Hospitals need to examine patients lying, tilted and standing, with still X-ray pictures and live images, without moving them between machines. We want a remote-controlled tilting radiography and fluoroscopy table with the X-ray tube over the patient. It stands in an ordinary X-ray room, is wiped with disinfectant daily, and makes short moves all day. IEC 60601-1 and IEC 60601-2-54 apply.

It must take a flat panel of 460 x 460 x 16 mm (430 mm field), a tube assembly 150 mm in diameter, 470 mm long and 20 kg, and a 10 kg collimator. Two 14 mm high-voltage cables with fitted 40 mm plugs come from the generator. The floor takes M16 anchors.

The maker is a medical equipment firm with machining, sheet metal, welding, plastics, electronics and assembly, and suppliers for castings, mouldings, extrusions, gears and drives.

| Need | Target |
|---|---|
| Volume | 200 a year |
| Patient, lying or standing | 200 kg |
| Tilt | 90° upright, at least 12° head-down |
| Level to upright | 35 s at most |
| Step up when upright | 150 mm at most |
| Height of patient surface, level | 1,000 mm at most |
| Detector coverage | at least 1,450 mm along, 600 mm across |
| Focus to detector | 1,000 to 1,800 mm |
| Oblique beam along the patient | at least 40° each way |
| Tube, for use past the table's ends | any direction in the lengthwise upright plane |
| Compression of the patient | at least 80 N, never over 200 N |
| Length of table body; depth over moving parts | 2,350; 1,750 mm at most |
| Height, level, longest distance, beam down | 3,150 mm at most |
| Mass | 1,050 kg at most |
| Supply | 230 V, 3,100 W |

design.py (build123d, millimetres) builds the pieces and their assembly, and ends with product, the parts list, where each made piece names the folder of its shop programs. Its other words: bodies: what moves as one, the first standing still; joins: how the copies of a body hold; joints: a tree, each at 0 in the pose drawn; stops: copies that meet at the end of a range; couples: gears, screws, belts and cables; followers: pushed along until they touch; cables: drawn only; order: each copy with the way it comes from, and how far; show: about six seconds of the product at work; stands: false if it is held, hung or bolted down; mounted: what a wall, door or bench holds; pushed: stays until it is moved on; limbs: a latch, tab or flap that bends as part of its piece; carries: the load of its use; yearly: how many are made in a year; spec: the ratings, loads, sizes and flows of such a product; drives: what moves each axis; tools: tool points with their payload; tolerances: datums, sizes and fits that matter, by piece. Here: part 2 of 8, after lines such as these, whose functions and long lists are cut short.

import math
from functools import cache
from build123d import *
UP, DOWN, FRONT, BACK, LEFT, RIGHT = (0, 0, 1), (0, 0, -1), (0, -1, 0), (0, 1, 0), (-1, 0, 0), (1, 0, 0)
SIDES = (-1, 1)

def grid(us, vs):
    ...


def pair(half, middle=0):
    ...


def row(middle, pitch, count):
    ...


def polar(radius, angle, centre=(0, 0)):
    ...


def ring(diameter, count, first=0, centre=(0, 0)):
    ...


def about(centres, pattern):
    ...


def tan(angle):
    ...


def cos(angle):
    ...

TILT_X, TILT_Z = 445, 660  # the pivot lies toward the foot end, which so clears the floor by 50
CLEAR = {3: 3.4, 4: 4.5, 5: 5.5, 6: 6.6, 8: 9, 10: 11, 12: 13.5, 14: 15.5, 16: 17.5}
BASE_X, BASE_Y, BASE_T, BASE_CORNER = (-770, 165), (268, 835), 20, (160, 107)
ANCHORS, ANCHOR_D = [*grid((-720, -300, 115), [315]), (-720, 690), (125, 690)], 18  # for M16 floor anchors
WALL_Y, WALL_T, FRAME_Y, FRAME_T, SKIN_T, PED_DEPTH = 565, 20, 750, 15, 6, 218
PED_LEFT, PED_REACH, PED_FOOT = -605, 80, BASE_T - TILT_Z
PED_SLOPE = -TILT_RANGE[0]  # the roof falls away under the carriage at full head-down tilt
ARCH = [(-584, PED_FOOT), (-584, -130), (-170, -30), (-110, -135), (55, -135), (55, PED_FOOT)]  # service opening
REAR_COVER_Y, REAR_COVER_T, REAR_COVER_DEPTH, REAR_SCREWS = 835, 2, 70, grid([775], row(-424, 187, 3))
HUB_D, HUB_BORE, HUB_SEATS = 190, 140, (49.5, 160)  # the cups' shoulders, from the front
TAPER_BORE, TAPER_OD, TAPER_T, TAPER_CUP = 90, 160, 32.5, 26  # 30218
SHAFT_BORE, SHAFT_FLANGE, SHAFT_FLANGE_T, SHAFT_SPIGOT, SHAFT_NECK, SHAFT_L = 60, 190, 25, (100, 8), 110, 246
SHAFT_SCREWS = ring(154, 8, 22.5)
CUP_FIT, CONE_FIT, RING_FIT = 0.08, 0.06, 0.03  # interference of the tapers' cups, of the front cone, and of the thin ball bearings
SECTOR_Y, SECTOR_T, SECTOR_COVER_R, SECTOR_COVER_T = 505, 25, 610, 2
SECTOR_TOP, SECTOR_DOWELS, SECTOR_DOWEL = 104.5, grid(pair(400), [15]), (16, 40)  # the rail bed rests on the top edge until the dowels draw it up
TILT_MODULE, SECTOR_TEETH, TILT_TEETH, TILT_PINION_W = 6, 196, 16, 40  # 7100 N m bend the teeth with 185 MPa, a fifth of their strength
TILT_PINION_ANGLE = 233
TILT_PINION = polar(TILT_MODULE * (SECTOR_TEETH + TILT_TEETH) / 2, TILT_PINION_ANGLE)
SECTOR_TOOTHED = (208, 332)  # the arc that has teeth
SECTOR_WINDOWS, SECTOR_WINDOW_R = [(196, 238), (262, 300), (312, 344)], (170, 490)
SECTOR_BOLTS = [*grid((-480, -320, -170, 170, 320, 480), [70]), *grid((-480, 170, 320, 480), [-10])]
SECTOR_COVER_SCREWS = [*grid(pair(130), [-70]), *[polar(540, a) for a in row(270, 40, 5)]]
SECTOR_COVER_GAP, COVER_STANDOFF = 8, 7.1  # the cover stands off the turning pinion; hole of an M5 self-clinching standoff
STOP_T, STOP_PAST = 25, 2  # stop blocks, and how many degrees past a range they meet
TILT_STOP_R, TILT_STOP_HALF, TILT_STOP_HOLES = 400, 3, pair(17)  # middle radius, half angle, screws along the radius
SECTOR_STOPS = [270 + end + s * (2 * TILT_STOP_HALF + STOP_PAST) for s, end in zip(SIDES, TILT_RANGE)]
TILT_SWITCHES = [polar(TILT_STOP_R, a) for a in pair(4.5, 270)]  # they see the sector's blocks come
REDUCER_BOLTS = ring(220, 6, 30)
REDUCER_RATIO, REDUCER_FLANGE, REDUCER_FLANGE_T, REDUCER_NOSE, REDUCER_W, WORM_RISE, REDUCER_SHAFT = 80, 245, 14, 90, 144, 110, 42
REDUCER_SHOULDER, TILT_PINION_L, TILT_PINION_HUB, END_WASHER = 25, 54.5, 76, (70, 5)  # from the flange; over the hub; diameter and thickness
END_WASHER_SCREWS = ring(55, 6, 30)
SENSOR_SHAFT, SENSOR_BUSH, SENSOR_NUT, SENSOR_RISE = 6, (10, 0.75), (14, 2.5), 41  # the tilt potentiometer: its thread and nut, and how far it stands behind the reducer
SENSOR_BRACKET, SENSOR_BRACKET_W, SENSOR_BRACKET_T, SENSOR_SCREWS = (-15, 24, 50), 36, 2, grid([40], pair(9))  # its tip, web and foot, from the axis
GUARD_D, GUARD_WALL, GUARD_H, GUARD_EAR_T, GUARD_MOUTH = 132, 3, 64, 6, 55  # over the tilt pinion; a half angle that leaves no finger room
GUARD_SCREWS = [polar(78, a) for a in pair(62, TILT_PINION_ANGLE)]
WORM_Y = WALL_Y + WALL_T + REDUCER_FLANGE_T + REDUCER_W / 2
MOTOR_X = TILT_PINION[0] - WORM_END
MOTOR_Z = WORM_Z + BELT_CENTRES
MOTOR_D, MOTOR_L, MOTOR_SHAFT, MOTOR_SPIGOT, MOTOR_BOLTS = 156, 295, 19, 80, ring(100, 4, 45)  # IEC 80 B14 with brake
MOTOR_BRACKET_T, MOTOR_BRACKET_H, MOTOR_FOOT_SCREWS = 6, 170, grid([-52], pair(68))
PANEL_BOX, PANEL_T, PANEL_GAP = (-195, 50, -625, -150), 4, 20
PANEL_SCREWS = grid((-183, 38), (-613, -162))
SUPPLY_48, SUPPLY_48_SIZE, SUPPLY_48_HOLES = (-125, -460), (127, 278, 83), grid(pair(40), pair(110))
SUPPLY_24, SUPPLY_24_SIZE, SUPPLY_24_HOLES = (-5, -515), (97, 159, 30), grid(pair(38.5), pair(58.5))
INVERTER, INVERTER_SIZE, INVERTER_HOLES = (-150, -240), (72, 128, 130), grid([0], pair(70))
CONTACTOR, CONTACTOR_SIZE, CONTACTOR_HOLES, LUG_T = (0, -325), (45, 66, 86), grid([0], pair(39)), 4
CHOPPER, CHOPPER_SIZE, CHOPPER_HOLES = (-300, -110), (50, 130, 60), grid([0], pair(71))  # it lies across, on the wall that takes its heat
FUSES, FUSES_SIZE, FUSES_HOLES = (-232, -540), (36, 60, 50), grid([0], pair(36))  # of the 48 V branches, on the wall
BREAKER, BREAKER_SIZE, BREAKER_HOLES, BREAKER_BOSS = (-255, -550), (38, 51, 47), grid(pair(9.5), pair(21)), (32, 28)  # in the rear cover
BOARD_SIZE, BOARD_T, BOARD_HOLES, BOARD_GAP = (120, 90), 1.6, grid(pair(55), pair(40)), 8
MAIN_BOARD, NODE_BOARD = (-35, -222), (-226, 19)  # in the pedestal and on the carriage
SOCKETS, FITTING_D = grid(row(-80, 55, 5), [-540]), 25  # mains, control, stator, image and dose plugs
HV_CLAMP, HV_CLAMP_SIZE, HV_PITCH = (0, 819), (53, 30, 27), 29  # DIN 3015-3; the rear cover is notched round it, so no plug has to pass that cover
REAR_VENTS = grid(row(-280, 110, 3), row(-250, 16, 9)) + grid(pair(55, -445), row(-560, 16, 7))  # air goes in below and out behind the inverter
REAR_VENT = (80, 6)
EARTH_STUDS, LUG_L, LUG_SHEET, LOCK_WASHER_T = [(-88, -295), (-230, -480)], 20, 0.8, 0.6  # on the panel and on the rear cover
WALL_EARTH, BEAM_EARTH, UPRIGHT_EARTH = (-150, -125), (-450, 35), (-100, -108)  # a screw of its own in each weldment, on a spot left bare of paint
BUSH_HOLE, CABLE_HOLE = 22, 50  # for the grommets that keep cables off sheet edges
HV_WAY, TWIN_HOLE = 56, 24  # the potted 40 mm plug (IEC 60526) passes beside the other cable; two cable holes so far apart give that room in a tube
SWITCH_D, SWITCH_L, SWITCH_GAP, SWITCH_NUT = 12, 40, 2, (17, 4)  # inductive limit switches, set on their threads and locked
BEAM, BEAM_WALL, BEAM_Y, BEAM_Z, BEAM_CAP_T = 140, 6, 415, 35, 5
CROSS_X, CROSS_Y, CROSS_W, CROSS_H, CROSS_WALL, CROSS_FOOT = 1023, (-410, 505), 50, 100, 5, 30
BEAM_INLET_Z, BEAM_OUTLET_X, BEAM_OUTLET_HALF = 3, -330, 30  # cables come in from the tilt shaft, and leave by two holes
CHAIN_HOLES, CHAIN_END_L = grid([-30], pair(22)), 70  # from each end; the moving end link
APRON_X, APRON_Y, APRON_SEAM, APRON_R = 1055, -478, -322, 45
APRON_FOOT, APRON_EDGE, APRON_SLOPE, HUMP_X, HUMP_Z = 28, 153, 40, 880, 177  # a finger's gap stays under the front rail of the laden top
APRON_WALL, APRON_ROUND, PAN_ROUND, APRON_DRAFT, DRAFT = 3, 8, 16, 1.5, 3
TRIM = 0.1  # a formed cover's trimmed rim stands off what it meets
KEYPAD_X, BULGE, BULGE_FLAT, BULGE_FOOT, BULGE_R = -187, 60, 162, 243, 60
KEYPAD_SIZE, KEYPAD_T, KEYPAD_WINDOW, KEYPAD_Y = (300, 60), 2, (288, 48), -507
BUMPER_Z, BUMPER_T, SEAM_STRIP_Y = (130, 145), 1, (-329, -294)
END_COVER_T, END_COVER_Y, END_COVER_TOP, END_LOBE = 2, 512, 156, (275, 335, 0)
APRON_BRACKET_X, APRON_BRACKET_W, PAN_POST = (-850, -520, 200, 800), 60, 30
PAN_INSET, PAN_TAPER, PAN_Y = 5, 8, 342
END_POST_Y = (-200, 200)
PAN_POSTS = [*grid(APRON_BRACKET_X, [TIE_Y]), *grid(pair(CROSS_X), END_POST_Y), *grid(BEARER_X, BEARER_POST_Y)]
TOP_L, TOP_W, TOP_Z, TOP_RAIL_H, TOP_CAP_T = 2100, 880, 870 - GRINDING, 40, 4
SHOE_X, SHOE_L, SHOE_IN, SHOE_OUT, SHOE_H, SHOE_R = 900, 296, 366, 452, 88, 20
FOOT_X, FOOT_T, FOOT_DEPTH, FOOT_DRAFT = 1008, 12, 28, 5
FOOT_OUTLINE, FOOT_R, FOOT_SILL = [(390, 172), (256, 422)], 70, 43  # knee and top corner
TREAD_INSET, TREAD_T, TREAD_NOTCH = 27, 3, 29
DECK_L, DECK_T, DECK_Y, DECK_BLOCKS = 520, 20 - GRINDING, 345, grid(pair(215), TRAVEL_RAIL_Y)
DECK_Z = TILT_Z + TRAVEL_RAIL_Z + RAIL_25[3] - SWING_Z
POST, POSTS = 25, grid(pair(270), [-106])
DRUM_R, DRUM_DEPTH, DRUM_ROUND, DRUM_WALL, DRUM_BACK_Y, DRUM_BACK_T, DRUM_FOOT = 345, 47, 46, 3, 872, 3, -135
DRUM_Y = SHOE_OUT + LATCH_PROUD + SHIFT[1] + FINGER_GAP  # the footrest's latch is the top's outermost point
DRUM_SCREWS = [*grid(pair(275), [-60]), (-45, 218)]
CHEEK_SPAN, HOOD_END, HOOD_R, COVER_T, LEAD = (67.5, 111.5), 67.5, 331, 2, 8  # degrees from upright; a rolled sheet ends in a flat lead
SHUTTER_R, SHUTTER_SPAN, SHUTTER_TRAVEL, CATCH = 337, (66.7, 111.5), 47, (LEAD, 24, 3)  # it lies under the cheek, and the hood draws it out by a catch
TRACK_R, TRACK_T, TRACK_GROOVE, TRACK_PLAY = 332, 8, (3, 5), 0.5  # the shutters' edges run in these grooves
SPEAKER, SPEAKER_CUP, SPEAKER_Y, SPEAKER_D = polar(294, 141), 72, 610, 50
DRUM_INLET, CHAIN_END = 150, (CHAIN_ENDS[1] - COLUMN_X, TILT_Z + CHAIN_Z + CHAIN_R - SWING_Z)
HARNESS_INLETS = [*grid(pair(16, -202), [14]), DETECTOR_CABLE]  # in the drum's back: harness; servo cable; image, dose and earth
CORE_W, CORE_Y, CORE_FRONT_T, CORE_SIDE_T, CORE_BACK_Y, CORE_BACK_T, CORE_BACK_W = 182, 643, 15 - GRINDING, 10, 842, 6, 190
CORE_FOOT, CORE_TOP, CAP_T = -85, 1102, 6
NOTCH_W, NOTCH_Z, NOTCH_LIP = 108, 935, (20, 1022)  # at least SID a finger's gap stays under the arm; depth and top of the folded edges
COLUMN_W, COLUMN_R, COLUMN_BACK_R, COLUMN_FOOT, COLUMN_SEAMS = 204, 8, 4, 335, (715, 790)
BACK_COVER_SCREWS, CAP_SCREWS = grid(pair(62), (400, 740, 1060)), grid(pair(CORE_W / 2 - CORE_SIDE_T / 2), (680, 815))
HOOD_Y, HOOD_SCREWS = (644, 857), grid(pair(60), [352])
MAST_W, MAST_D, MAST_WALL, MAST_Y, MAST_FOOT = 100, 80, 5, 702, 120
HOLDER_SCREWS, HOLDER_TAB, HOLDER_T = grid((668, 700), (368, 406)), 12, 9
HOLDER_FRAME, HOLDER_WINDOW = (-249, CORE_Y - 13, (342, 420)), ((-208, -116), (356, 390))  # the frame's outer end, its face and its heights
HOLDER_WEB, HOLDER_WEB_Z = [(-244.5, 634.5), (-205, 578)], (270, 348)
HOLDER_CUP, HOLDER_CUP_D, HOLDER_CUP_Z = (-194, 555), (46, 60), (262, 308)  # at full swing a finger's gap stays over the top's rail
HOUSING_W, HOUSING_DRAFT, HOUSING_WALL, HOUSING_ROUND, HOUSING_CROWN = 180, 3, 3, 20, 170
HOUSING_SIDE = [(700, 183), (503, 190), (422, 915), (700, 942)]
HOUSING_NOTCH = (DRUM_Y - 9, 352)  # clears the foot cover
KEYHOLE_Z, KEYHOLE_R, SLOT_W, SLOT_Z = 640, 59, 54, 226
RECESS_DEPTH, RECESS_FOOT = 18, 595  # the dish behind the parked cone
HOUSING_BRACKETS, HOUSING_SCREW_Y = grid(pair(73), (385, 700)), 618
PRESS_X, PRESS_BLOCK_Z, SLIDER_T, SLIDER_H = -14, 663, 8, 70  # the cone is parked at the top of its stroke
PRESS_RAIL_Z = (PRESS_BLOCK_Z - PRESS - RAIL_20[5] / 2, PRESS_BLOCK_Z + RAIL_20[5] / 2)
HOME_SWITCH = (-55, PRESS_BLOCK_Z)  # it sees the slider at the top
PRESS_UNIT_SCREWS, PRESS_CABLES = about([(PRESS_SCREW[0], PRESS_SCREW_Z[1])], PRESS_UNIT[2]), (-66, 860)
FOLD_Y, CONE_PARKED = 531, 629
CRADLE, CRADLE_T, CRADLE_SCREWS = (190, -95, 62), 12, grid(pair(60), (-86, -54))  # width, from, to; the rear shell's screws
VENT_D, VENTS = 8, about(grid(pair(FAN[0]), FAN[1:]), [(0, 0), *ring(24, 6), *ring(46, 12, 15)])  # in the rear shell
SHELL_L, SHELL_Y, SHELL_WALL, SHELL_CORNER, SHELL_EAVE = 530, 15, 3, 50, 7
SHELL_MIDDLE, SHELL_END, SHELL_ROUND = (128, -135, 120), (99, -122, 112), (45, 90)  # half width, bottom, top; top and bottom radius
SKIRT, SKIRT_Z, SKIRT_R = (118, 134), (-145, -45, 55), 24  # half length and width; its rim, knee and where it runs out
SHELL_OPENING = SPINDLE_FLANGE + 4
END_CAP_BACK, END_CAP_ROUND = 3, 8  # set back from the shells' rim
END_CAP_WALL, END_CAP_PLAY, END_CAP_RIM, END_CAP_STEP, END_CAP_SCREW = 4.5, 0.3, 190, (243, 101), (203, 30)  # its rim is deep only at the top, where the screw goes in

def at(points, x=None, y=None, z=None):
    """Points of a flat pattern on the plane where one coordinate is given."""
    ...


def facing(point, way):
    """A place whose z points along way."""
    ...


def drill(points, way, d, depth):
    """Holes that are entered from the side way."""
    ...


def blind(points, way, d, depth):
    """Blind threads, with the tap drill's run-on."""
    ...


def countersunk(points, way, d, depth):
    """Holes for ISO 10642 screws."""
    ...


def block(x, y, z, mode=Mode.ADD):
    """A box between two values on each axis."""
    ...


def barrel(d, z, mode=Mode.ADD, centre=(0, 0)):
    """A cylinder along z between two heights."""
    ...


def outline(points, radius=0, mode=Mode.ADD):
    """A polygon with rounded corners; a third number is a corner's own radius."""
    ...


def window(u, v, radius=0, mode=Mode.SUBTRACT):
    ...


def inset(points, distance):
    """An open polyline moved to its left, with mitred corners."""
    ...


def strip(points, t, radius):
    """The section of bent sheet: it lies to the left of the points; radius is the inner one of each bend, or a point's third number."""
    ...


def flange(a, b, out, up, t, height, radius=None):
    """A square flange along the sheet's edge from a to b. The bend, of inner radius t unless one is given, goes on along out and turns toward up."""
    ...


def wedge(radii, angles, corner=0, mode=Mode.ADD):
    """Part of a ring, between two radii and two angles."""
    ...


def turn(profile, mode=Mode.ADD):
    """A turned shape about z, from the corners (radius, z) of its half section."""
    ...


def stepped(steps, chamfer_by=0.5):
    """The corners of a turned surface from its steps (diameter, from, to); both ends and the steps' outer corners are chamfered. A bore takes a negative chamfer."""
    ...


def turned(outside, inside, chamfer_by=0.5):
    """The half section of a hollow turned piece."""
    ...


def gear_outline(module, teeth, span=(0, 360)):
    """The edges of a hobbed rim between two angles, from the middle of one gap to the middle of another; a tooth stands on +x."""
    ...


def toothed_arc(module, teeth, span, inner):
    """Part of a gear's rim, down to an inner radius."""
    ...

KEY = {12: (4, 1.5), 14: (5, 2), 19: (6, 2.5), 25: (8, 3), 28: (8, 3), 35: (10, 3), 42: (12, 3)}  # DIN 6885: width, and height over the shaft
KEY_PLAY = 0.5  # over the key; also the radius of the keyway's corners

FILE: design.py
def keyway(d, z):
    with BuildSketch(Plane.XY.offset(z[0])) as slot:
        window((0, d / 2 + KEY[d][1] + KEY_PLAY), pair(KEY[d][0] / 2), KEY_PLAY, Mode.ADD)
    extrude(slot.sketch, amount=z[1] - z[0], mode=Mode.SUBTRACT)


def keyed_end(d, z, key):
    """A bought shaft's end, with its key toward +x."""
    barrel(d, z)
    block((0, d / 2 + KEY[d][1]), pair(KEY[d][0] / 2), key)


# ======== Covers

def apron_plan(grow):
    """The apron's wall seen from above, from the left seam round the keypad's bulge to the right seam."""
    corner, rear = APRON_X - (APRON_SEAM - APRON_Y) * tan(APRON_DRAFT), APRON_X + 30 * tan(APRON_DRAFT)
    line = [(-rear, APRON_SEAM + 30), (-corner, APRON_Y), (KEYPAD_X - BULGE_FOOT, APRON_Y), (KEYPAD_X - BULGE_FLAT, APRON_Y - BULGE),
            (KEYPAD_X + BULGE_FLAT, APRON_Y - BULGE), (KEYPAD_X + BULGE_FOOT, APRON_Y), (corner, APRON_Y), (rear, APRON_SEAM + 30)]
    radii = [0, APRON_R + grow, BULGE_R - grow, BULGE_R + grow, BULGE_R + grow, BULGE_R - grow, APRON_R + grow, 0]
    return [(*p, r) for p, r in zip(inset(line, -grow), radii)]


def apron_roof(rear, front):
    """The apron's upper face between two depths, over the hump."""
    hump = APRON_Y + (HUMP_Z - APRON_EDGE) / tan(APRON_SLOPE)
    return [(rear, HUMP_Z + (rear - hump) * tan(APRON_DRAFT)), (hump, HUMP_Z), (front, APRON_EDGE + (front - APRON_Y) * tan(APRON_SLOPE))]


@cache
def apron_form(wall):
    """All that lies inside the apron, less a wall; it runs on past the seam and the lower edge."""
    plan, floor, rear = apron_plan(-wall), APRON_FOOT - 20, APRON_SEAM + 20
    roof = inset(apron_roof(rear, APRON_Y - 60), wall)
    ledge = inset([(rear, APRON_EDGE + (rear - APRON_Y) * tan(APRON_DRAFT)), (APRON_Y - 60, APRON_EDGE - 60 * tan(APRON_DRAFT))], wall)
    parts = []
    for top, walls in (([roof[0], (*roof[1], 40 - wall), roof[2]], [(wall - HUMP_X - 5, rear + 10), (wall - HUMP_X, APRON_Y + wall), *plan[2:6], (HUMP_X - wall, APRON_Y + wall), (HUMP_X + 5 - wall, rear + 10)]),
                       (ledge, [*plan[:2], (20 - HUMP_X, APRON_Y + wall), (20 - HUMP_X, rear + 10)])):
        with BuildPart() as form:
            with BuildSketch(Plane.XY.offset(floor - 15)):
                outline(walls)
            extrude(amount=2 * HUMP_Z)
            with BuildSketch(Plane.YZ):
                outline([(rear, floor - 15), (rear, top[0][1]), *top[1:], (top[-1][0], floor)])
            extrude(amount=2 * APRON_X, both=True, mode=Mode.INTERSECT)
            upper = [f for f in form.faces() if f.normal_at().Z > 0.5]
            rim = [e for f in upper for e in f.edges() if sum(e in g.edges() for g in upper) == 1 and e.center().Y < rear - 1 and abs(e.center().X - 20 + HUMP_X) > 1]
            fillet(rim, APRON_ROUND - wall)
        parts.append(form.part)
    with BuildPart() as form:
        add([*parts, mirror(parts[1], Plane.YZ, mode=Mode.PRIVATE)])
        fillet([e for e in form.edges() if e.length > 50 and math.hypot(abs(e.center().X) - HUMP_X, e.center().Z - APRON_EDGE) < 6], APRON_ROUND + wall)
    return form.part


KEYPAD = Pos(KEYPAD_X, KEYPAD_Y, APRON_EDGE + (KEYPAD_Y - APRON_Y) * tan(APRON_SLOPE)) * Rot(APRON_SLOPE, 0, 0)


def make_apron():
    with BuildPart() as apron:
        add(apron_form(0))
        add(apron_form(APRON_WALL), mode=Mode.SUBTRACT)
        block(pair(TOP_L), (-TOP_W, APRON_SEAM), (APRON_FOOT, 2 * HUMP_Z), Mode.INTERSECT)
        with BuildSketch(Plane(KEYPAD)):  # opening under the keypad
            RectangleRounded(*KEYPAD_WINDOW, 3)
        extrude(amount=2 * APRON_WALL, both=True, mode=Mode.SUBTRACT)
    return apron.part


def make_front_bumper():
    dip = BULGE * tan(APRON_SLOPE)
    with BuildPart() as slab:
        with BuildSketch():
            outline(apron_plan(0))
            window(pair(TOP_L), (APRON_SEAM - 1, 0))
        extrude(amount=HUMP_Z)
        with BuildSketch(Plane.XZ):  # it follows the apron's edge down round the keypad
            line = [(-TOP_L, BUMPER_Z[0]), (KEYPAD_X - BULGE_FOOT - 2, BUMPER_Z[0]), (KEYPAD_X - BULGE_FLAT - 2, BUMPER_Z[0] - dip)]
            strip(line + [(2 * KEYPAD_X - x, z) for x, z in line[::-1]], BUMPER_Z[1] - BUMPER_Z[0], 70)
        extrude(amount=TOP_W, mode=Mode.INTERSECT)
    with BuildPart() as bumper:
        add(Solid.thicken(Shell([f for f in slab.faces() if abs(f.normal_at().Z) < 0.001 and f.normal_at().Y < 0.5]), BUMPER_T))
    return bumper.part


def make_end_bumper():
    with BuildPart() as bumper:
        block((0, BUMPER_T), (APRON_SEAM + 1, END_COVER_Y - 2 * END_COVER_T), BUMPER_Z)
    return bumper.part


def make_seam_strip():
    with BuildPart() as cover:  # over the joint between apron and end cover
        block((0, BUMPER_T), SEAM_STRIP_Y, (APRON_FOOT + 2 * END_COVER_T, BUMPER_Z[0] - 0.5))
    return cover.part


def make_left_end_cover():
    t, front, rear = END_COVER_T, APRON_SEAM + 1, END_COVER_Y - 2 * END_COVER_T
    lobe, foot, top = END_LOBE[2], APRON_FOOT + 2 * t, END_COVER_TOP - 2 * t
    with BuildPart() as cover:
        with BuildSketch(Plane.YZ):  # the lobe at the rear hides the beam's end
            outline([(front, foot), (END_LOBE[0], foot), (END_LOBE[1], lobe, 40), (rear, lobe), (rear, top), (front, top)])
        extrude(amount=t)
        flange((0, front, foot), (0, END_LOBE[0] - 10, foot), DOWN, RIGHT, t, 50)
        flange((0, front, top), (0, rear - t, top), UP, RIGHT, t, 9)
        flange((0, rear, lobe), (0, rear, top - t), BACK, RIGHT, t, 30)
        drill(at(grid([APRON_X - CROSS_X], END_POST_Y), z=APRON_FOOT), DOWN, CLEAR[5], t)
    return cover.part


def make_right_end_cover():
    with BuildPart() as cover:
        add(mirror(make_left_end_cover(), Plane.YZ, mode=Mode.PRIVATE))
    return cover.part


PAN_FLOOR = APRON_FOOT - PAN_POST - APRON_WALL


@cache
def pan_form(wall):
    """The belly pan's inside or outside; it runs on past the rim and the open rear."""
    high = APRON_FOOT - 1 - PAN_FLOOR
    lean = math.degrees(math.atan(PAN_TAPER / high))
    shrink = PAN_INSET + PAN_TAPER + wall / cos(lean) - wall * tan(lean)
    with BuildPart() as form:
        with BuildSketch(Plane.XY.offset(PAN_FLOOR + wall)):
            window(pair(APRON_X - shrink), (APRON_Y - 2 + shrink, PAN_Y + 70), APRON_R - shrink, Mode.ADD)
        extrude(amount=high + 12, taper=-lean)
        fillet(form.edges().group_by(Axis.Z)[0], PAN_ROUND - wall)
    return form.part


def make_belly_pan():
    with BuildPart() as pan:
        add(pan_form(0))
        add(pan_form(APRON_WALL), mode=Mode.SUBTRACT)
        block(pair(TOP_L), (-TOP_W, PAN_Y), (PAN_FLOOR - 1, APRON_FOOT - 1), Mode.INTERSECT)
        drill(at(PAN_POSTS, z=PAN_FLOOR), DOWN, CLEAR[5], APRON_WALL)
    return pan.part


@cache
def drum_form(wall):
    """The dished front of the column's foot cover, its face on y = 0; it runs on past the rim."""
    with BuildPart() as form:
        with BuildSketch():
            outline([(0, wall), (DRUM_R - 2 - wall, wall, DRUM_ROUND - wall), (DRUM_R + 1 - wall, DRUM_DEPTH + 30), (0, DRUM_DEPTH + 30)])
        revolve(axis=Axis.Y)
    return form.part


DECK_NOTCH = (pair(DECK_L / 2 + 3), (DRUM_FOOT - 10, DECK_Z + DECK_T + 22))


def make_foot_cover():
    with BuildPart() as cover:
        add(drum_form(0))
        add(drum_form(DRUM_WALL), mode=Mode.SUBTRACT)
        block(pair(2 * DRUM_R), (-1, DRUM_DEPTH - TRIM), (DRUM_FOOT, 2 * DRUM_R), Mode.INTERSECT)
        with BuildSketch(Plane.XZ):
            window(*DECK_NOTCH, 6, Mode.ADD)
            with Locations(SPEAKER):
                Circle(SPEAKER_CUP / 2)
        extrude(amount=DRUM_DEPTH, dir=BACK, mode=Mode.SUBTRACT)
        drill(at(DRUM_SCREWS, y=0), FRONT, CLEAR[4], DRUM_WALL)
    return cover.part


def make_speaker_cup():
    floor = SPEAKER_Y - DRUM_Y
    with BuildPart() as cup:
        with Locations(facing((0, 0, 0), BACK)):
            barrel(SPEAKER_CUP - 0.2, (0, floor))
            barrel(SPEAKER_CUP - 5, (0, floor - 2), Mode.SUBTRACT)
        add(Pos(-SPEAKER[0], 0, -SPEAKER[1]) * drum_form(0), mode=Mode.INTERSECT)
        drill(at([(0, 0), *ring(16, 6), *ring(32, 12)], y=floor), BACK, 3.5, 2)
    return cup.part


def make_drum_back():
    with BuildPart() as back:
        with BuildSketch(Plane.XZ):
            Circle(DRUM_R)
            window(pair(2 * DRUM_R), (-2 * DRUM_R, DRUM_FOOT))
            Circle(DRUM_INLET / 2, mode=Mode.SUBTRACT)  # cables enter on the swing axis
        extrude(amount=DRUM_BACK_T, dir=BACK)
        drill(at(POSTS, y=0), FRONT, CLEAR[8], DRUM_BACK_T)
        drill(at(HARNESS_INLETS, y=0), FRONT, BUSH_HOLE, DRUM_BACK_T)
        drill(at(about([CHAIN_END], CHAIN_HOLES), y=0), FRONT, CLEAR[5], DRUM_BACK_T)
    return back.part


def rolled_line(radius, angles):
    """The corners of a strip that is rolled to an outer radius between two angles from upright, with a short flat at each end."""
    knee = polar(radius / cos((angles[1] - angles[0]) / 2), 90 - sum(angles) / 2)
    return [polar(LEAD, -angles[1], polar(radius, 90 - angles[1])), (*knee, radius - COVER_T), polar(LEAD, 180 - angles[0], polar(radius, 90 - angles[0]))]


TRACK_Y = (DRUM_Y + DRUM_DEPTH + TRACK_T, DRUM_BACK_Y - TRACK_T)  # the grooved faces
CHEEK_W, SHUTTER_W = DRUM_BACK_Y - TRACK_Y[0] - 1, TRACK_Y[1] - TRACK_Y[0] + 2 * (TRACK_GROOVE[1] - TRACK_PLAY)


def make_drum_cheek():
    with BuildPart() as cheek:
        with BuildSketch(Plane.XZ):
            strip(rolled_line(DRUM_R - 1, CHEEK_SPAN), COVER_T, COVER_T)
        extrude(amount=CHEEK_W / 2, both=True)
    return cheek.part


def make_shutter():
    with BuildPart() as shutter:  # it closes the drum on the trailing side when the column swings
        with BuildSketch(Plane.XZ):
            strip(rolled_line(SHUTTER_R, SHUTTER_SPAN), COVER_T, COVER_T)
        extrude(amount=SHUTTER_W / 2, both=True)
    return shutter.part


def make_shutter_catch():
    wide, long, t = CATCH
    with BuildPart() as catch:
        block((0, wide), (0, long), (0, t))
    return catch.part


GROOVE_R = SHUTTER_R - COVER_T / 2
GROOVE_PAST = math.degrees((LEAD - 1) / GROOVE_R)
GROOVE_SPAN = (SHUTTER_SPAN[0] - SHUTTER_TRAVEL - GROOVE_PAST, SHUTTER_SPAN[1] + GROOVE_PAST)


def shutter_track(outer):
    """An arch with a groove for each shutter; the grooves' ends are their stops."""
    wide, deep = TRACK_GROOVE
    with BuildPart() as track:
        with BuildSketch():
            Circle(outer)
            Circle(TRACK_R, mode=Mode.SUBTRACT)
            window(pair(2 * DRUM_R), (-2 * DRUM_R, DRUM_FOOT))
        extrude(amount=-TRACK_T)
        with BuildSketch():
            for s in SIDES:
                SlotArc(Edge.make_three_point_arc(*[polar(GROOVE_R, 90 + s * a) for a in (GROOVE_SPAN[0], sum(GROOVE_SPAN) / 2, GROOVE_SPAN[1])]), wide)
        extrude(amount=-deep, mode=Mode.SUBTRACT)
    return track.part


TRACK_OUTER = (DRUM_R, DRUM_R - COVER_T - 1.5)  # the front one is the foot cover's rim, the rear one lies inside the cheeks


def make_front_track():
    return shutter_track(TRACK_OUTER[0])


def make_rear_track():
    return shutter_track(TRACK_OUTER[1])


def make_hood():
    radius, wall, half = HOOD_R, CORE_W / 2 + COVER_T, (HOOD_Y[1] - HOOD_Y[0]) / 2
    start = math.degrees(math.asin((wall + LEAD + 6) / radius))
    line = rolled_line(radius, (start, HOOD_END))
    root = (wall, line[2][1] + (line[2][0] - wall) * tan(start))
    with BuildPart() as hood:
        with BuildSketch(Plane.XZ):
            strip([*line[:2], root, (wall, HOOD_SCREWS[0][1] + 12)], COVER_T, COVER_T)
        extrude(amount=half, both=True)
        with BuildSketch(*[Plane.XZ.offset(y) for y in pair(half)]):  # the flange lies on the column's side only
            outline([*[polar(r, 90 - start, line[2]) for r in pair(60)], (0, DRUM_R + 50)])
        extrude(amount=28, both=True, mode=Mode.SUBTRACT)
        drill(at(HOOD_SCREWS, x=wall), RIGHT, CLEAR[4], COVER_T)
    return hood.part


CLINCH_HOLE = 5.4  # M4 self-clinching nut


def make_column_front():
    half, side = COLUMN_W / 2, COLUMN_SEAMS[0] - CORE_Y + COVER_T
    with BuildPart() as cover:
        with BuildSketch(Plane.XY.offset(COLUMN_FOOT)):
            strip([(-half, side), (-half, 0), (half, 0), (half, side)], COVER_T, COLUMN_R)
        extrude(amount=CORE_TOP - COLUMN_FOOT)
        with BuildSketch(Plane.XZ):
            window(pair(NOTCH_W / 2 + 2 * COVER_T), (NOTCH_Z, CORE_TOP + 20), 6, Mode.ADD)  # the arm comes down into it
            window(pair(26, PRESS_X), (0, PRESS_RAIL_Z[1] + 22), 6, Mode.ADD)  # round the compression rail
            with Locations((0, 0)):
                Circle(DRUM_R + 3)
        extrude(amount=COVER_T, dir=BACK, mode=Mode.SUBTRACT)
        for s, way in zip(SIDES, (RIGHT, LEFT)):  # folded edges shut the notch's sides, but for a slit under the arm
            flange(*[(s * (NOTCH_W / 2 + 2 * COVER_T), 0, z) for z in (NOTCH_Z + 8, NOTCH_LIP[1])], way, BACK, COVER_T, NOTCH_LIP[0])
        drill(at([HOME_SWITCH], y=0), FRONT, CLEAR[SWITCH_D], COVER_T)
        drill(at(HOUSING_BRACKETS + PRESS_UNIT_SCREWS, y=0), FRONT, CLEAR[5], COVER_T)
        drill(at([PRESS_CABLES], y=0), FRONT, 24, COVER_T)
        drill(at([(y - CORE_Y + COVER_T, z) for y, z in HOLDER_SCREWS], x=-half), LEFT, CLINCH_HOLE, COVER_T)
    return cover.part


def make_column_back():
    half, side = COLUMN_W / 2, COLUMN_SEAMS[1] - CORE_BACK_Y - CORE_BACK_T - COVER_T
    with BuildPart() as cover:
        with BuildSketch(Plane.XY.offset(COLUMN_FOOT)):
            strip([(half, side), (half, 0), (-half, 0), (-half, side)], COVER_T, COLUMN_BACK_R)
        extrude(amount=CORE_TOP - COLUMN_FOOT)
        drill(at(BACK_COVER_SCREWS, y=0), BACK, CLEAR[4], COVER_T)
    return cover.part


def make_column_strip():
    with BuildPart() as side:
        block(pair(COVER_T / 2), (COLUMN_SEAMS[0] - 4, COLUMN_SEAMS[1] + 18), (COLUMN_FOOT, CORE_TOP))
    return side.part


def make_column_cap():
    with BuildPart() as cap:
        with BuildSketch():
            front, rear = (CORE_Y - COVER_T, COLUMN_R + COVER_T), (CORE_BACK_Y + CORE_BACK_T + COVER_T, COLUMN_BACK_R + COVER_T)
            outline([(-COLUMN_W / 2, *front), (COLUMN_W / 2, *front), (COLUMN_W / 2, *rear), (-COLUMN_W / 2, *rear)])
            window(pair(NOTCH_W / 2), (0, MAST_Y + MAST_D / 2 + 4), 12)
        extrude(amount=CAP_T)
        drill(at(CAP_SCREWS, z=CAP_T), UP, CLEAR[4], CAP_T)
    return cap.part


def make_cup_holder():
    side, (end, front, heights), (low, high) = -COLUMN_W / 2, HOLDER_FRAME, HOLDER_CUP_Z
    foot, rim = [d / 2 for d in HOLDER_CUP_D]
    with BuildPart() as cup:
        turn([(0, low), (foot, low, 8), (rim, high), (0, high)])
    with BuildPart() as hollow:
        turn([(0, low + 3), (foot - 2.5, low + 3, 5), (rim - 3, high), (rim - 3, HOLDER_WEB_Z[1]), (0, HOLDER_WEB_Z[1])])
    with BuildPart() as holder:
        with BuildSketch(Plane.XZ.offset(-front)):  # frame, with a window for the straw
            window((end, side), heights, 4, Mode.ADD)
            window(*HOLDER_WINDOW, 4)
        extrude(amount=HOLDER_T, dir=BACK)
        block((side - HOLDER_TAB, side), (front + 4, COLUMN_SEAMS[0] - 3), (HOLDER_WINDOW[1][0], heights[1] - 4))
        with BuildSketch(Plane.XY.offset(HOLDER_WEB_Z[0])):  # the web leads round the foot cover's rim to the cup
            SlotCenterPoint((Vector(HOLDER_WEB[0]) + Vector(HOLDER_WEB[1])) / 2, HOLDER_WEB[1], HOLDER_T - 1)
        extrude(amount=HOLDER_WEB_Z[1] - HOLDER_WEB_Z[0])
        with Locations(HOLDER_CUP):
            add(cup.part)
            add(hollow.part, mode=Mode.SUBTRACT)
        drill(at(HOLDER_SCREWS, x=side - HOLDER_TAB), LEFT, CLEAR[4], HOLDER_TAB)
    return holder.part


HOUSING_Y = CORE_Y - COVER_T


def housing_half(y):
    """Half the compression housing's width at that depth."""
    return HOUSING_W / 2 - (HOUSING_Y - y) * tan(HOUSING_DRAFT)


@cache
def housing_form(wall):
    """The compression housing's outside or inside; it runs on into the column."""
    side, rear = inset(HOUSING_SIDE, -wall), HOUSING_Y + 30
    with BuildPart() as form:
        with BuildSketch(Plane.YZ):
            outline([side[0], (*side[1], HOUSING_ROUND + 4 - wall), (*side[2], HOUSING_CROWN - wall), side[3]])
        extrude(amount=HOUSING_W, both=True)
        with BuildSketch():
            outline([(s * (housing_half(y) - wall), y) for s, y in ((-1, rear), (-1, 300), (1, 300), (1, rear))])
        extrude(amount=CORE_TOP, mode=Mode.INTERSECT)
        fillet([e for f in form.faces() if abs(f.normal_at().X) > 0.9 for e in f.edges() if e.center().Y < rear - 1], HOUSING_ROUND - wall)
    return form.part


def keyhole():
    """The opening in which the parked arm and its cone lie."""
    with BuildSketch() as opening:
        outline([(-SLOT_W / 2, SLOT_Z, 8), (SLOT_W / 2, SLOT_Z, 8), (SLOT_W / 2 + 6, KEYHOLE_Z - 190, 200), (KEYHOLE_R - 3, KEYHOLE_Z - 18), (3 - KEYHOLE_R, KEYHOLE_Z - 18), (-SLOT_W / 2 - 6, KEYHOLE_Z - 190, 200)])
        with Locations((0, KEYHOLE_Z - 18)):
            SlotCenterToCenter(36, 2 * KEYHOLE_R - 6, rotation=90)
    return opening.sketch


def make_compression_housing():
    with BuildPart() as housing:
        add(housing_form(0))
        add(housing_form(HOUSING_WALL), mode=Mode.SUBTRACT)
        block(pair(HOUSING_W), (0, HOUSING_Y - 2 * TRIM), (0, CORE_TOP), Mode.INTERSECT)
        for s in SIDES:  # each half of the notch is cut with the housing lying on its other side
            with BuildSketch(Plane(Pos(0, HOUSING_NOTCH[0], 0) * Rot(0, 0, s * HOUSING_DRAFT) * Plane.YZ.location)):
                window((0, HOUSING_W), (0, HOUSING_NOTCH[1]), 10, Mode.ADD)
            extrude(amount=s * HOUSING_W, mode=Mode.SUBTRACT)
        extrude(Plane.XZ * keyhole(), amount=FOLD_Y, dir=BACK, mode=Mode.SUBTRACT)
        for s in SIDES:
            drill([(s * housing_half(HOUSING_SCREW_Y), HOUSING_SCREW_Y, z) for _, z in HOUSING_BRACKETS[:2]], housing_normal(s), CLEAR[4], HOUSING_WALL + 1)
    return housing.part


HOUSING_LEAN = math.degrees(math.atan2(HOUSING_SIDE[1][0] - HOUSING_SIDE[2][0], HOUSING_SIDE[2][1] - HOUSING_SIDE[1][1]))


def make_cone_recess():
    with BuildPart() as dish:  # its rim, on z = 0, lies behind the keyhole's round top
        for wall, mode in ((HOUSING_WALL, Mode.ADD), (0, Mode.SUBTRACT)):
            with BuildPart(mode=mode) as form:
                with BuildSketch():
                    SlotCenterPoint((0, -KEYHOLE_R), (0, 0), 2 * (KEYHOLE_R - HOUSING_WALL + wall))
                extrude(amount=-RECESS_DEPTH - wall)
                fillet(form.edges().group_by(Axis.Z)[0], RECESS_DEPTH - 2 + wall)
        block(pair(HOUSING_W), (RECESS_FOOT - KEYHOLE_Z, HOUSING_W), pair(HOUSING_W), Mode.INTERSECT)
    return dish.part


def housing_normal(side):
    return side * cos(HOUSING_DRAFT), -cos(90 - HOUSING_DRAFT), 0


def shell_row(x):
    """Half width, bottom and top of the tube cover at x: it is crowned every way."""
    return [m + (e - m) * (2 * x / SHELL_L) ** 2 for m, e in zip(SHELL_MIDDLE, SHELL_END)]


@cache
def shell_form(wall, skirt=True):
    """The tube cover's outside or inside, about its seam on y = 0; it runs on past the ends and the skirt's rim."""
    with BuildPart() as form:
        for x in row(0, (SHELL_L + 30) / 4, 5):
            half, low, high = shell_row(x)
            side = inset([(0, low), (half, low + half * tan(DRAFT)), (half, high - half * tan(DRAFT)), (0, high)], wall)
            side = [(0, side[0][1]), (*side[1], SHELL_ROUND[1] - wall), (*side[2], SHELL_ROUND[0] - wall), (0, side[3][1])]
            with BuildSketch(Plane.YZ.offset(x)):
                outline(side + [(-y, z, r) for y, z, r in side[2:0:-1]])
        loft()
        if skirt:  # it comes down over the collimator's neck
            for z, back in ((SKIRT_Z[0] - 20, 0), (SKIRT_Z[1], 0), (SKIRT_Z[2], 14)):
                x, y = SKIRT[0] - wall - back / 2, SKIRT[1] - wall - back
                with BuildSketch(Plane.XY.offset(z)):
                    outline([(x + 7, 0, 0), (x, y), (-x, y), (-x - 7, 0, 0), (-x, -y), (x, -y)], SKIRT_R - wall)
            loft(ruled=True)
    return form.part


def shell_side(back):
    """The tube cover seen from the front, with its rounded upper corners."""
    top, half = SHELL_END[2], SHELL_L / 2
    foot, corner, crown = inset([(half, SKIRT_Z[0]), (half, top - SHELL_EAVE), (half - 110, top + 24 - SHELL_EAVE)], back)
    with BuildSketch(Plane.XZ) as side:
        right = [foot, (*corner, SHELL_CORNER - back), crown]
        outline(right + [(-x, *rest) for x, *rest in right[::-1]])
    return side.sketch


def shell_half(side):
    with BuildPart() as shell:
        add(shell_form(0))
        add(shell_form(SHELL_WALL), mode=Mode.SUBTRACT)
        extrude(Pos(0, side * TRIM, 0) * shell_side(0), amount=SHELL_L, dir=(0, side, 0), mode=Mode.INTERSECT)
    return shell.part


def make_front_shell():
    return shell_half(-1)


def end_cap_screws():
    """Where the screws that close the tube cover sit on its crown, and which way they face."""
    x, y = END_CAP_SCREW
    slope = (shell_row(x + 1)[2] - shell_row(x - 1)[2]) / 2
    return [((s * x, y, shell_row(x)[2] - y * tan(DRAFT)), tuple(Vector(-s * slope, tan(DRAFT), 1).normalized())) for s in SIDES]


def make_rear_shell():
    with BuildPart() as shell:
        add(shell_half(1))
        drill([(0, SKIRT[1], 0)], BACK, SHELL_OPENING, 25)
        drill(at(CRADLE_SCREWS, y=SKIRT[1]), BACK, CLEAR[5], SHELL_WALL + 1)
        drill(at(VENTS, y=SKIRT[1]), BACK, VENT_D, 30)
        for point, way in end_cap_screws():
            drill([Vector(point) + Vector(way)], way, CLEAR[4], SHELL_WALL + 2)
    return shell.part


@cache
def end_cap_form(wall):
    """The end cap's outside or inside; it runs on past the rim."""
    with BuildPart() as form:
        add(shell_form(SHELL_WALL + END_CAP_PLAY + wall, False))
        extrude(shell_side(END_CAP_BACK + wall), amount=SHELL_L, both=True, mode=Mode.INTERSECT)
        block((END_CAP_RIM - 10, SHELL_L), pair(SHELL_L), pair(SHELL_L), Mode.INTERSECT)
        end = [f for f in form.faces() if f.geom_type != GeomType.BSPLINE and f.center().X > END_CAP_RIM]
        fillet([e for f in end for e in f.edges() if sum(e in g.edges() for g in end) == 1], END_CAP_ROUND - wall)
    return form.part


def make_tube_end_cap():
    with BuildPart() as cap:
        add(end_cap_form(0))
        add(end_cap_form(END_CAP_WALL), mode=Mode.SUBTRACT)
        block((0, END_CAP_RIM), pair(SHELL_L), pair(SHELL_L), Mode.SUBTRACT)
        block((0, END_CAP_STEP[0]), pair(SHELL_L), (-SHELL_L, END_CAP_STEP[1]), Mode.SUBTRACT)  # so that it passes the tube's end
        (x, y, z), (u, v, w) = end_cap_screws()[1]
        for s in SIDES:  # for a heat-set insert: the cap fits either end
            drill([(x, s * y, z)], (u, s * v, w), 5, 10)
    return cap.part


def foot_line(grow):
    """The footboard's outline, from above the shoes."""
    (knee_y, knee_z), (top_y, top_z) = FOOT_OUTLINE
    line = [(knee_y, 0), (knee_y, knee_z), (top_y, top_z), (-top_y, top_z), (-knee_y, knee_z), (-knee_y, 0)]
    return [(*p, r and r + grow) for p, r in zip(inset(line, -grow), (0, FOOT_R, FOOT_R, FOOT_R, FOOT_R, 0))]


@cache
def foot_form(wall):
    """The moulding behind the footboard, from x = 0; it runs on past its rim and its lower edge."""
    with BuildPart() as form:
        with BuildSketch(Plane.YZ.offset(-15)):
            outline(foot_line((FOOT_DEPTH + 15) * tan(FOOT_DRAFT) - wall / cos(FOOT_DRAFT) - 4))
        extrude(amount=FOOT_DEPTH + 15 - wall, taper=FOOT_DRAFT)
        fillet([e for e in form.faces().sort_by(Axis.X)[-1].edges() if e.center().Z > 10], 14 - wall)
    return form.part


def make_foot_back():
    with BuildPart() as back:
        add(foot_form(0))
        add(foot_form(APRON_WALL), mode=Mode.SUBTRACT)
        block((TRIM, 2 * FOOT_DEPTH), pair(TOP_W), (SHOE_H + 2, TOP_W), Mode.INTERSECT)
    return back.part


def make_tread():
    line, top = foot_line(-TREAD_INSET), FOOT_OUTLINE[1][1] - TREAD_INSET
    with BuildPart() as tread:
        with BuildSketch(Plane.YZ):
            outline([(line[0][0], FOOT_SILL + 10, 12), *line[1:5], (line[5][0], FOOT_SILL + 10, 90)])
            with Locations((0, top - 4)):
                Circle(TREAD_NOTCH, mode=Mode.SUBTRACT)
        extrude(amount=TREAD_T, dir=LEFT)
    return tread.part


# ======== Pedestal and tilt axis

def make_base_plate():
    (left, right), (front, rear) = BASE_X, BASE_Y
    with BuildPart() as plate:
        with BuildSketch():
            outline([(left, front), (right, front), (right, rear), (left + BASE_CORNER[0], rear), (left, rear - BASE_CORNER[1])], 6)
        extrude(amount=BASE_T)
        drill(at(ANCHORS, z=BASE_T), UP, ANCHOR_D, BASE_T)  # for M16 floor anchors
        blind(at([HV_CLAMP], z=BASE_T), UP, 8, 14)
    return plate.part

HUB_TOUCH = math.sqrt((HUB_D / 2) ** 2 - (PED_REACH - SKIN_T) ** 2)  # where roof and right wall end on the hub


def pedestal_line(reach):
    """The roof's end at the hub, its knee and the left wall's foot, for a face at that distance from the tilt axis."""
    left = PED_LEFT + PED_REACH - reach
    return [polar(HUB_TOUCH, 180 + PED_SLOPE, polar(reach, 90 + PED_SLOPE)), (left, reach / cos(PED_SLOPE) + left * tan(PED_SLOPE)), (left, PED_FOOT)]


def pedestal_section():
    inner = PED_REACH - SKIN_T
    end, knee, foot = pedestal_line(inner)
    outline([end, (*knee, SKIN_T), foot, (inner, PED_FOOT), (inner, -HUB_TOUCH), (0, 0)])
    Circle(HUB_D / 2, mode=Mode.SUBTRACT)


GEAR_SCREWS = about([CHOPPER], [(u, v) for v, u in CHOPPER_HOLES]) + about([FUSES], FUSES_HOLES)  # of the switchgear on the wall


def tilt_stop_screws(angles):
    return [polar(TILT_STOP_R + r, a) for a in angles for r in TILT_STOP_HOLES]


def make_pedestal_wall():
    with BuildPart() as wall:
        with BuildSketch(Plane.XZ):
            pedestal_section()
        extrude(amount=WALL_T, dir=BACK)
        drill(at([TILT_PINION], y=0), FRONT, REDUCER_NOSE + 0.4, WALL_T)
        drill(at(about([TILT_PINION], REDUCER_BOLTS), y=0), FRONT, CLEAR[12], WALL_T)
        drill(at(tilt_stop_screws([270]), y=0), FRONT, 10, WALL_T)
        blind(at(about([TILT_PINION], GUARD_SCREWS), y=0), FRONT, 5, 12)
        drill(at(TILT_SWITCHES, y=0), FRONT, SWITCH_D, WALL_T)  # M12 x 1
        blind(at(about([(MOTOR_X, MOTOR_Z)], MOTOR_FOOT_SCREWS), y=WALL_T), BACK, 8, 12)
        blind(at([*PANEL_SCREWS, WALL_EARTH], y=WALL_T), BACK, 5, 10)
        blind(at(GEAR_SCREWS, y=WALL_T), BACK, 4, 10)
    return wall.part


def make_pedestal_arch():
    with BuildPart() as arch:
        with BuildSketch(Plane.XZ):
            pedestal_section()
            outline([(ARCH[0][0], PED_FOOT - 30, 0), *ARCH[1:-1], (ARCH[-1][0], PED_FOOT - 30, 0)], 10, Mode.SUBTRACT)
        extrude(amount=FRAME_T, dir=BACK)
    return arch.part


def make_pedestal_roof():
    with BuildPart() as roof:
        with BuildSketch(Plane.XZ):
            strip(pedestal_line(PED_REACH), SKIN_T, SKIN_T)
        extrude(amount=PED_DEPTH, dir=BACK)
        drill(at([(y - WALL_Y, z) for y, z in REAR_SCREWS], x=PED_LEFT), LEFT, 5, SKIN_T)
    return roof.part


def make_pedestal_side():
    with BuildPart() as side:
        block((-SKIN_T, 0), (0, PED_DEPTH), (PED_FOOT, -HUB_TOUCH))
        drill(at([(y - WALL_Y, z) for y, z in REAR_SCREWS], x=0), RIGHT, 5, SKIN_T)
    return side.part


def make_tilt_hub():
    front, rear = HUB_SEATS
    with BuildPart() as hub:  # R7 seats for the cups of two 30218 bearings
        turn(turned([(HUB_D, 0, PED_DEPTH)], [(TAPER_OD - CUP_FIT, 0, front), (HUB_BORE, front, rear), (TAPER_OD - CUP_FIT, rear, PED_DEPTH)], 1))
    return hub.part


def make_rear_cover():
    t, edge = REAR_COVER_T, PED_REACH - REAR_COVER_T
    _, knee, (left, _) = pedestal_line(edge)
    past, foot = HUB_TOUCH + 2, PED_FOOT + 2  # its corner is cut off, for the carriage to pass at any tilt
    rim = [(left, foot), knee, polar(past, PED_SLOPE, polar(edge, 90 + PED_SLOPE)), (edge, past), (edge, foot)]
    with BuildPart() as cover:
        with BuildSketch(Plane.XZ):
            outline(rim)
            with Locations(REAR_VENTS):
                SlotOverall(*REAR_VENT, mode=Mode.SUBTRACT)
            with Locations(BREAKER):
                RectangleRounded(*[side + 1 for side in BREAKER_BOSS], 1, mode=Mode.SUBTRACT)
            window(pair(HV_CLAMP_SIZE[0] / 2 + 1, HV_CLAMP[0]), (PED_FOOT - 10, PED_FOOT + HV_CLAMP_SIZE[2] + 1), 1)
        extrude(amount=t, dir=FRONT)
        for a, b in zip(at(rim, y=0), at(rim[1:], y=0)):
            way = (Vector(b) - Vector(a)).normalized()
            flange(Vector(a) + way * (t * (a[2] > foot)), Vector(b) - way * (t * (b[2] > foot)), (-way.Z, 0, way.X), FRONT, t, REAR_COVER_DEPTH)
        notch = (-REAR_COVER_DEPTH, WALL_Y + PED_DEPTH + 1 - REAR_COVER_Y)  # the flanges clear the hub
        block((0, HUB_D), notch, (-HUB_TOUCH - 5, 2 * HUB_D), Mode.SUBTRACT)
        with Locations(Rot(0, -PED_SLOPE, 0)):
            block((-HUB_TOUCH - 5, HUB_D), notch, (0, HUB_D), Mode.SUBTRACT)
        screws = [(y - REAR_COVER_Y, z) for y, z in REAR_SCREWS]
        drill(at(screws, x=PED_LEFT - t), LEFT, CLEAR[5], t)
        drill(at(screws, x=PED_REACH + t), RIGHT, CLEAR[5], t)
        drill(at(SOCKETS, y=0), BACK, FITTING_D + 0.4, t)
        drill(at(about([BREAKER], BREAKER_HOLES), y=0), BACK, CLEAR[3], t)
        drill(at(EARTH_STUDS[1:], y=0), BACK, 5, t)  # M5 self-clinching stud; the sheet round it is masked from the powder
    return cover.part


def make_motor_bracket():
    axis, t = WORM_Y - WALL_Y - WALL_T, MOTOR_BRACKET_T
    with BuildPart() as bracket:
        with BuildSketch():
            strip([(MOTOR_FOOT_SCREWS[0][0] - 18, 0), (0, 0), (0, axis + 66)], t, t)
        extrude(amount=MOTOR_BRACKET_H / 2, both=True)
        drill([(0, axis, 0)], RIGHT, MOTOR_SPIGOT + 0.4, t)  # IEC 80 B14 face
        drill(at(about([(axis, 0)], MOTOR_BOLTS), x=0), RIGHT, CLEAR[6], t)
        with BuildSketch(Plane.XZ):  # the slots let the belt be tightened
            with Locations(MOTOR_FOOT_SCREWS):
                SlotCenterToCenter(6, CLEAR[8], rotation=90)
        extrude(amount=t, dir=BACK, mode=Mode.SUBTRACT)
    return bracket.part


def make_sensor_bracket():
    (tip, web, foot), t = SENSOR_BRACKET, SENSOR_BRACKET_T
    with BuildPart() as bracket:  # it holds the tilt potentiometer, which a flexible coupling keeps free of the output's run-out
        with BuildSketch(Plane.XZ):
            strip([(tip, SENSOR_RISE - t), (web, SENSOR_RISE - t), (web, 0), (foot, 0)], t, t)
        extrude(amount=SENSOR_BRACKET_W / 2, both=True)
        drill([(0, 0, SENSOR_RISE)], UP, SENSOR_BUSH[0] + 0.4, t)
        drill(at(SENSOR_SCREWS, z=0), DOWN, CLEAR[5], t)
    return bracket.part


def make_electrics_panel():
    with BuildPart() as panel:
        with BuildSketch(Plane.XZ):
            window(PANEL_BOX[:2], PANEL_BOX[2:], 6, Mode.ADD)
            window(pair(42), pair(16, -TILT_STOP_R), 8)  # for the limit switches' leads
        extrude(amount=PANEL_T, dir=BACK)
        for centre, holes, d in ((SUPPLY_48, SUPPLY_48_HOLES, CLEAR[4]), (SUPPLY_24, SUPPLY_24_HOLES, CLEAR[3]), (INVERTER, INVERTER_HOLES, 4),
                                 (CONTACTOR, CONTACTOR_HOLES, 4), (MAIN_BOARD, BOARD_HOLES, 3), ((0, 0), PANEL_SCREWS, CLEAR[5]), ((0, 0), EARTH_STUDS[:1], 5)):
            drill(at(about([centre], holes), y=0), FRONT, d, PANEL_T)
    return panel.part


SHAFT_SHOULDER = WALL_Y + HUB_SEATS[0] - TAPER_T - SECTOR_Y - SECTOR_T
SHAFT_THREAD = WALL_Y + HUB_SEATS[1] + TAPER_T - SECTOR_Y - SECTOR_T


def make_tilt_shaft():
    spigot, deep = SHAFT_SPIGOT
    with BuildPart() as shaft:  # p6 seat for the front 30218, h6 for the rear one, which the lock nut sets on M90 x 2
        seats = [(TAPER_BORE + CONE_FIT, SHAFT_SHOULDER, SHAFT_SHOULDER + TAPER_T), (TAPER_BORE, SHAFT_SHOULDER + TAPER_T + 2, SHAFT_L)]
        turn(turned([(spigot - 0.08, -deep, 0), (SHAFT_FLANGE, 0, SHAFT_FLANGE_T), (SHAFT_NECK, SHAFT_FLANGE_T, SHAFT_SHOULDER), *seats], [(SHAFT_BORE, -deep, SHAFT_L)], 1))
        countersunk(at(SHAFT_SCREWS, z=SHAFT_FLANGE_T), UP, 12, SHAFT_FLANGE_T)
    return shaft.part


def make_sector():
    root = TILT_MODULE * (SECTOR_TEETH / 2 - 1.25)
    with BuildPart() as sector:
        with BuildSketch():
            Circle(root - 1)
            toothed_arc(TILT_MODULE, SECTOR_TEETH, SECTOR_TOOTHED, root - 20)
            window(pair(2 * root), (SECTOR_TOP, 2 * root))
            for span in SECTOR_WINDOWS:
                wedge(SECTOR_WINDOW_R, span, 25, Mode.SUBTRACT)
        extrude(amount=SECTOR_T)
        for points, d in (([(0, 0)], SHAFT_SPIGOT[0]), (SHAFT_SCREWS, 12), (SECTOR_BOLTS, CLEAR[14]), (tilt_stop_screws(SECTOR_STOPS), 10),
                          (SECTOR_DOWELS, SECTOR_DOWEL[0]), (SECTOR_COVER_SCREWS, CLEAR[5])):
            drill(at(points, z=SECTOR_T), UP, d, SECTOR_T)
    return sector.part


def make_sector_cover():
    with BuildPart() as cover:
        with BuildSketch():
            Circle(SECTOR_COVER_R)
            window(pair(2 * SECTOR_COVER_R), (BEAM_Z - BEAM / 2 - 2, 2 * SECTOR_COVER_R))
        extrude(amount=SECTOR_COVER_T)
        drill(at(SECTOR_COVER_SCREWS, z=0), DOWN, COVER_STANDOFF, SECTOR_COVER_T)
    return cover.part


def stop_block(radius, half, long, holes):
    """It lies on +x about the joint's axis; its flanks point at the axis, so that two blocks meet flat."""
    with BuildPart() as stop:
        with BuildSketch():
            near, far = pair(long / 2, radius)
            outline([(x, s * x * tan(half)) for x, s in ((near, -1), (far, -1), (far, 1), (near, 1))], 3)
        extrude(amount=STOP_T)
        countersunk([(radius + r, 0, STOP_T) for r in holes], UP, 10, STOP_T)
    return stop.part


def make_tilt_stop():
    return stop_block(TILT_STOP_R, TILT_STOP_HALF, 70, TILT_STOP_HOLES)


def pinion(module, teeth, width, hub, length, bore):
    """A spur pinion: its hub's end lies on z = 0, its teeth at the far end."""
    with BuildPart() as gear:
        with BuildSketch(Plane.XY.offset(length - width)):
            add(Face(Wire(gear_outline(module, teeth))))
        extrude(amount=width)
        turn([(0, 0), (hub / 2 - 0.5, 0), (hub / 2, 0.5), (hub / 2, length - width, 0.6), (hub / 2 + 1, length - width), (hub / 2 + 1, length), (0, length)])
        turn([(0, 0), *stepped([(bore, 0, length)], -0.5), (0, length)], Mode.SUBTRACT)
    return gear.part


def make_tilt_pinion():
    with BuildPart() as gear:
        add(pinion(TILT_MODULE, TILT_TEETH, TILT_PINION_W, TILT_PINION_HUB, TILT_PINION_L, REDUCER_SHAFT))
        keyway(REDUCER_SHAFT, (0, TILT_PINION_L))  # DIN 6885
        blind(at(END_WASHER_SCREWS, z=TILT_PINION_L), UP, 5, 10)
    return gear.part


def make_end_washer():
    with BuildPart() as washer:
        barrel(END_WASHER[0], (0, END_WASHER[1]))
        drill([(0, 0, 0)], DOWN, CLEAR[16], END_WASHER[1])
        countersunk(at(END_WASHER_SCREWS, z=END_WASHER[1]), UP, 5, END_WASHER[1])
    return washer.part


def make_pinion_guard():
    with BuildPart() as guard:  # it stands on the pedestal's wall, and is open where the sector passes
        with BuildSketch():
            for point in GUARD_SCREWS:
                SlotCenterPoint(Vector(point) / 2, point, 18)
        extrude(amount=GUARD_EAR_T)
        turn([(0, 0), (GUARD_D / 2, 0), (GUARD_D / 2, GUARD_H, GUARD_WALL), (0, GUARD_H)])
        barrel(GUARD_D - 2 * GUARD_WALL, (0, GUARD_H - GUARD_WALL), Mode.SUBTRACT)
        barrel(END_WASHER[0] + 6, (0, GUARD_H), Mode.SUBTRACT)
        with BuildSketch():
            wedge((10, GUARD_D), pair(GUARD_MOUTH, TILT_PINION_ANGLE - 180))
        extrude(amount=GUARD_H, mode=Mode.SUBTRACT)
        drill(at(GUARD_SCREWS, z=0), DOWN, CLEAR[5], GUARD_EAR_T)
    return guard.part


def make_guard_block():
    with BuildPart() as filler:  # it shuts the guard's mouth behind the sector
        with BuildSketch():
            wedge((GUARD_D / 2 - GUARD_WALL, GUARD_D / 2 + STOP_T), pair(GUARD_MOUTH - 2, TILT_PINION_ANGLE - 180), 2)
        extrude(amount=STOP_T)
    return filler.part


# ======== Table frame

BEAM_INLETS = at(grid(pair(TWIN_HOLE / 2, TILT_X), [BEAM_INLET_Z - BEAM_Z]), y=BEAM / 2)
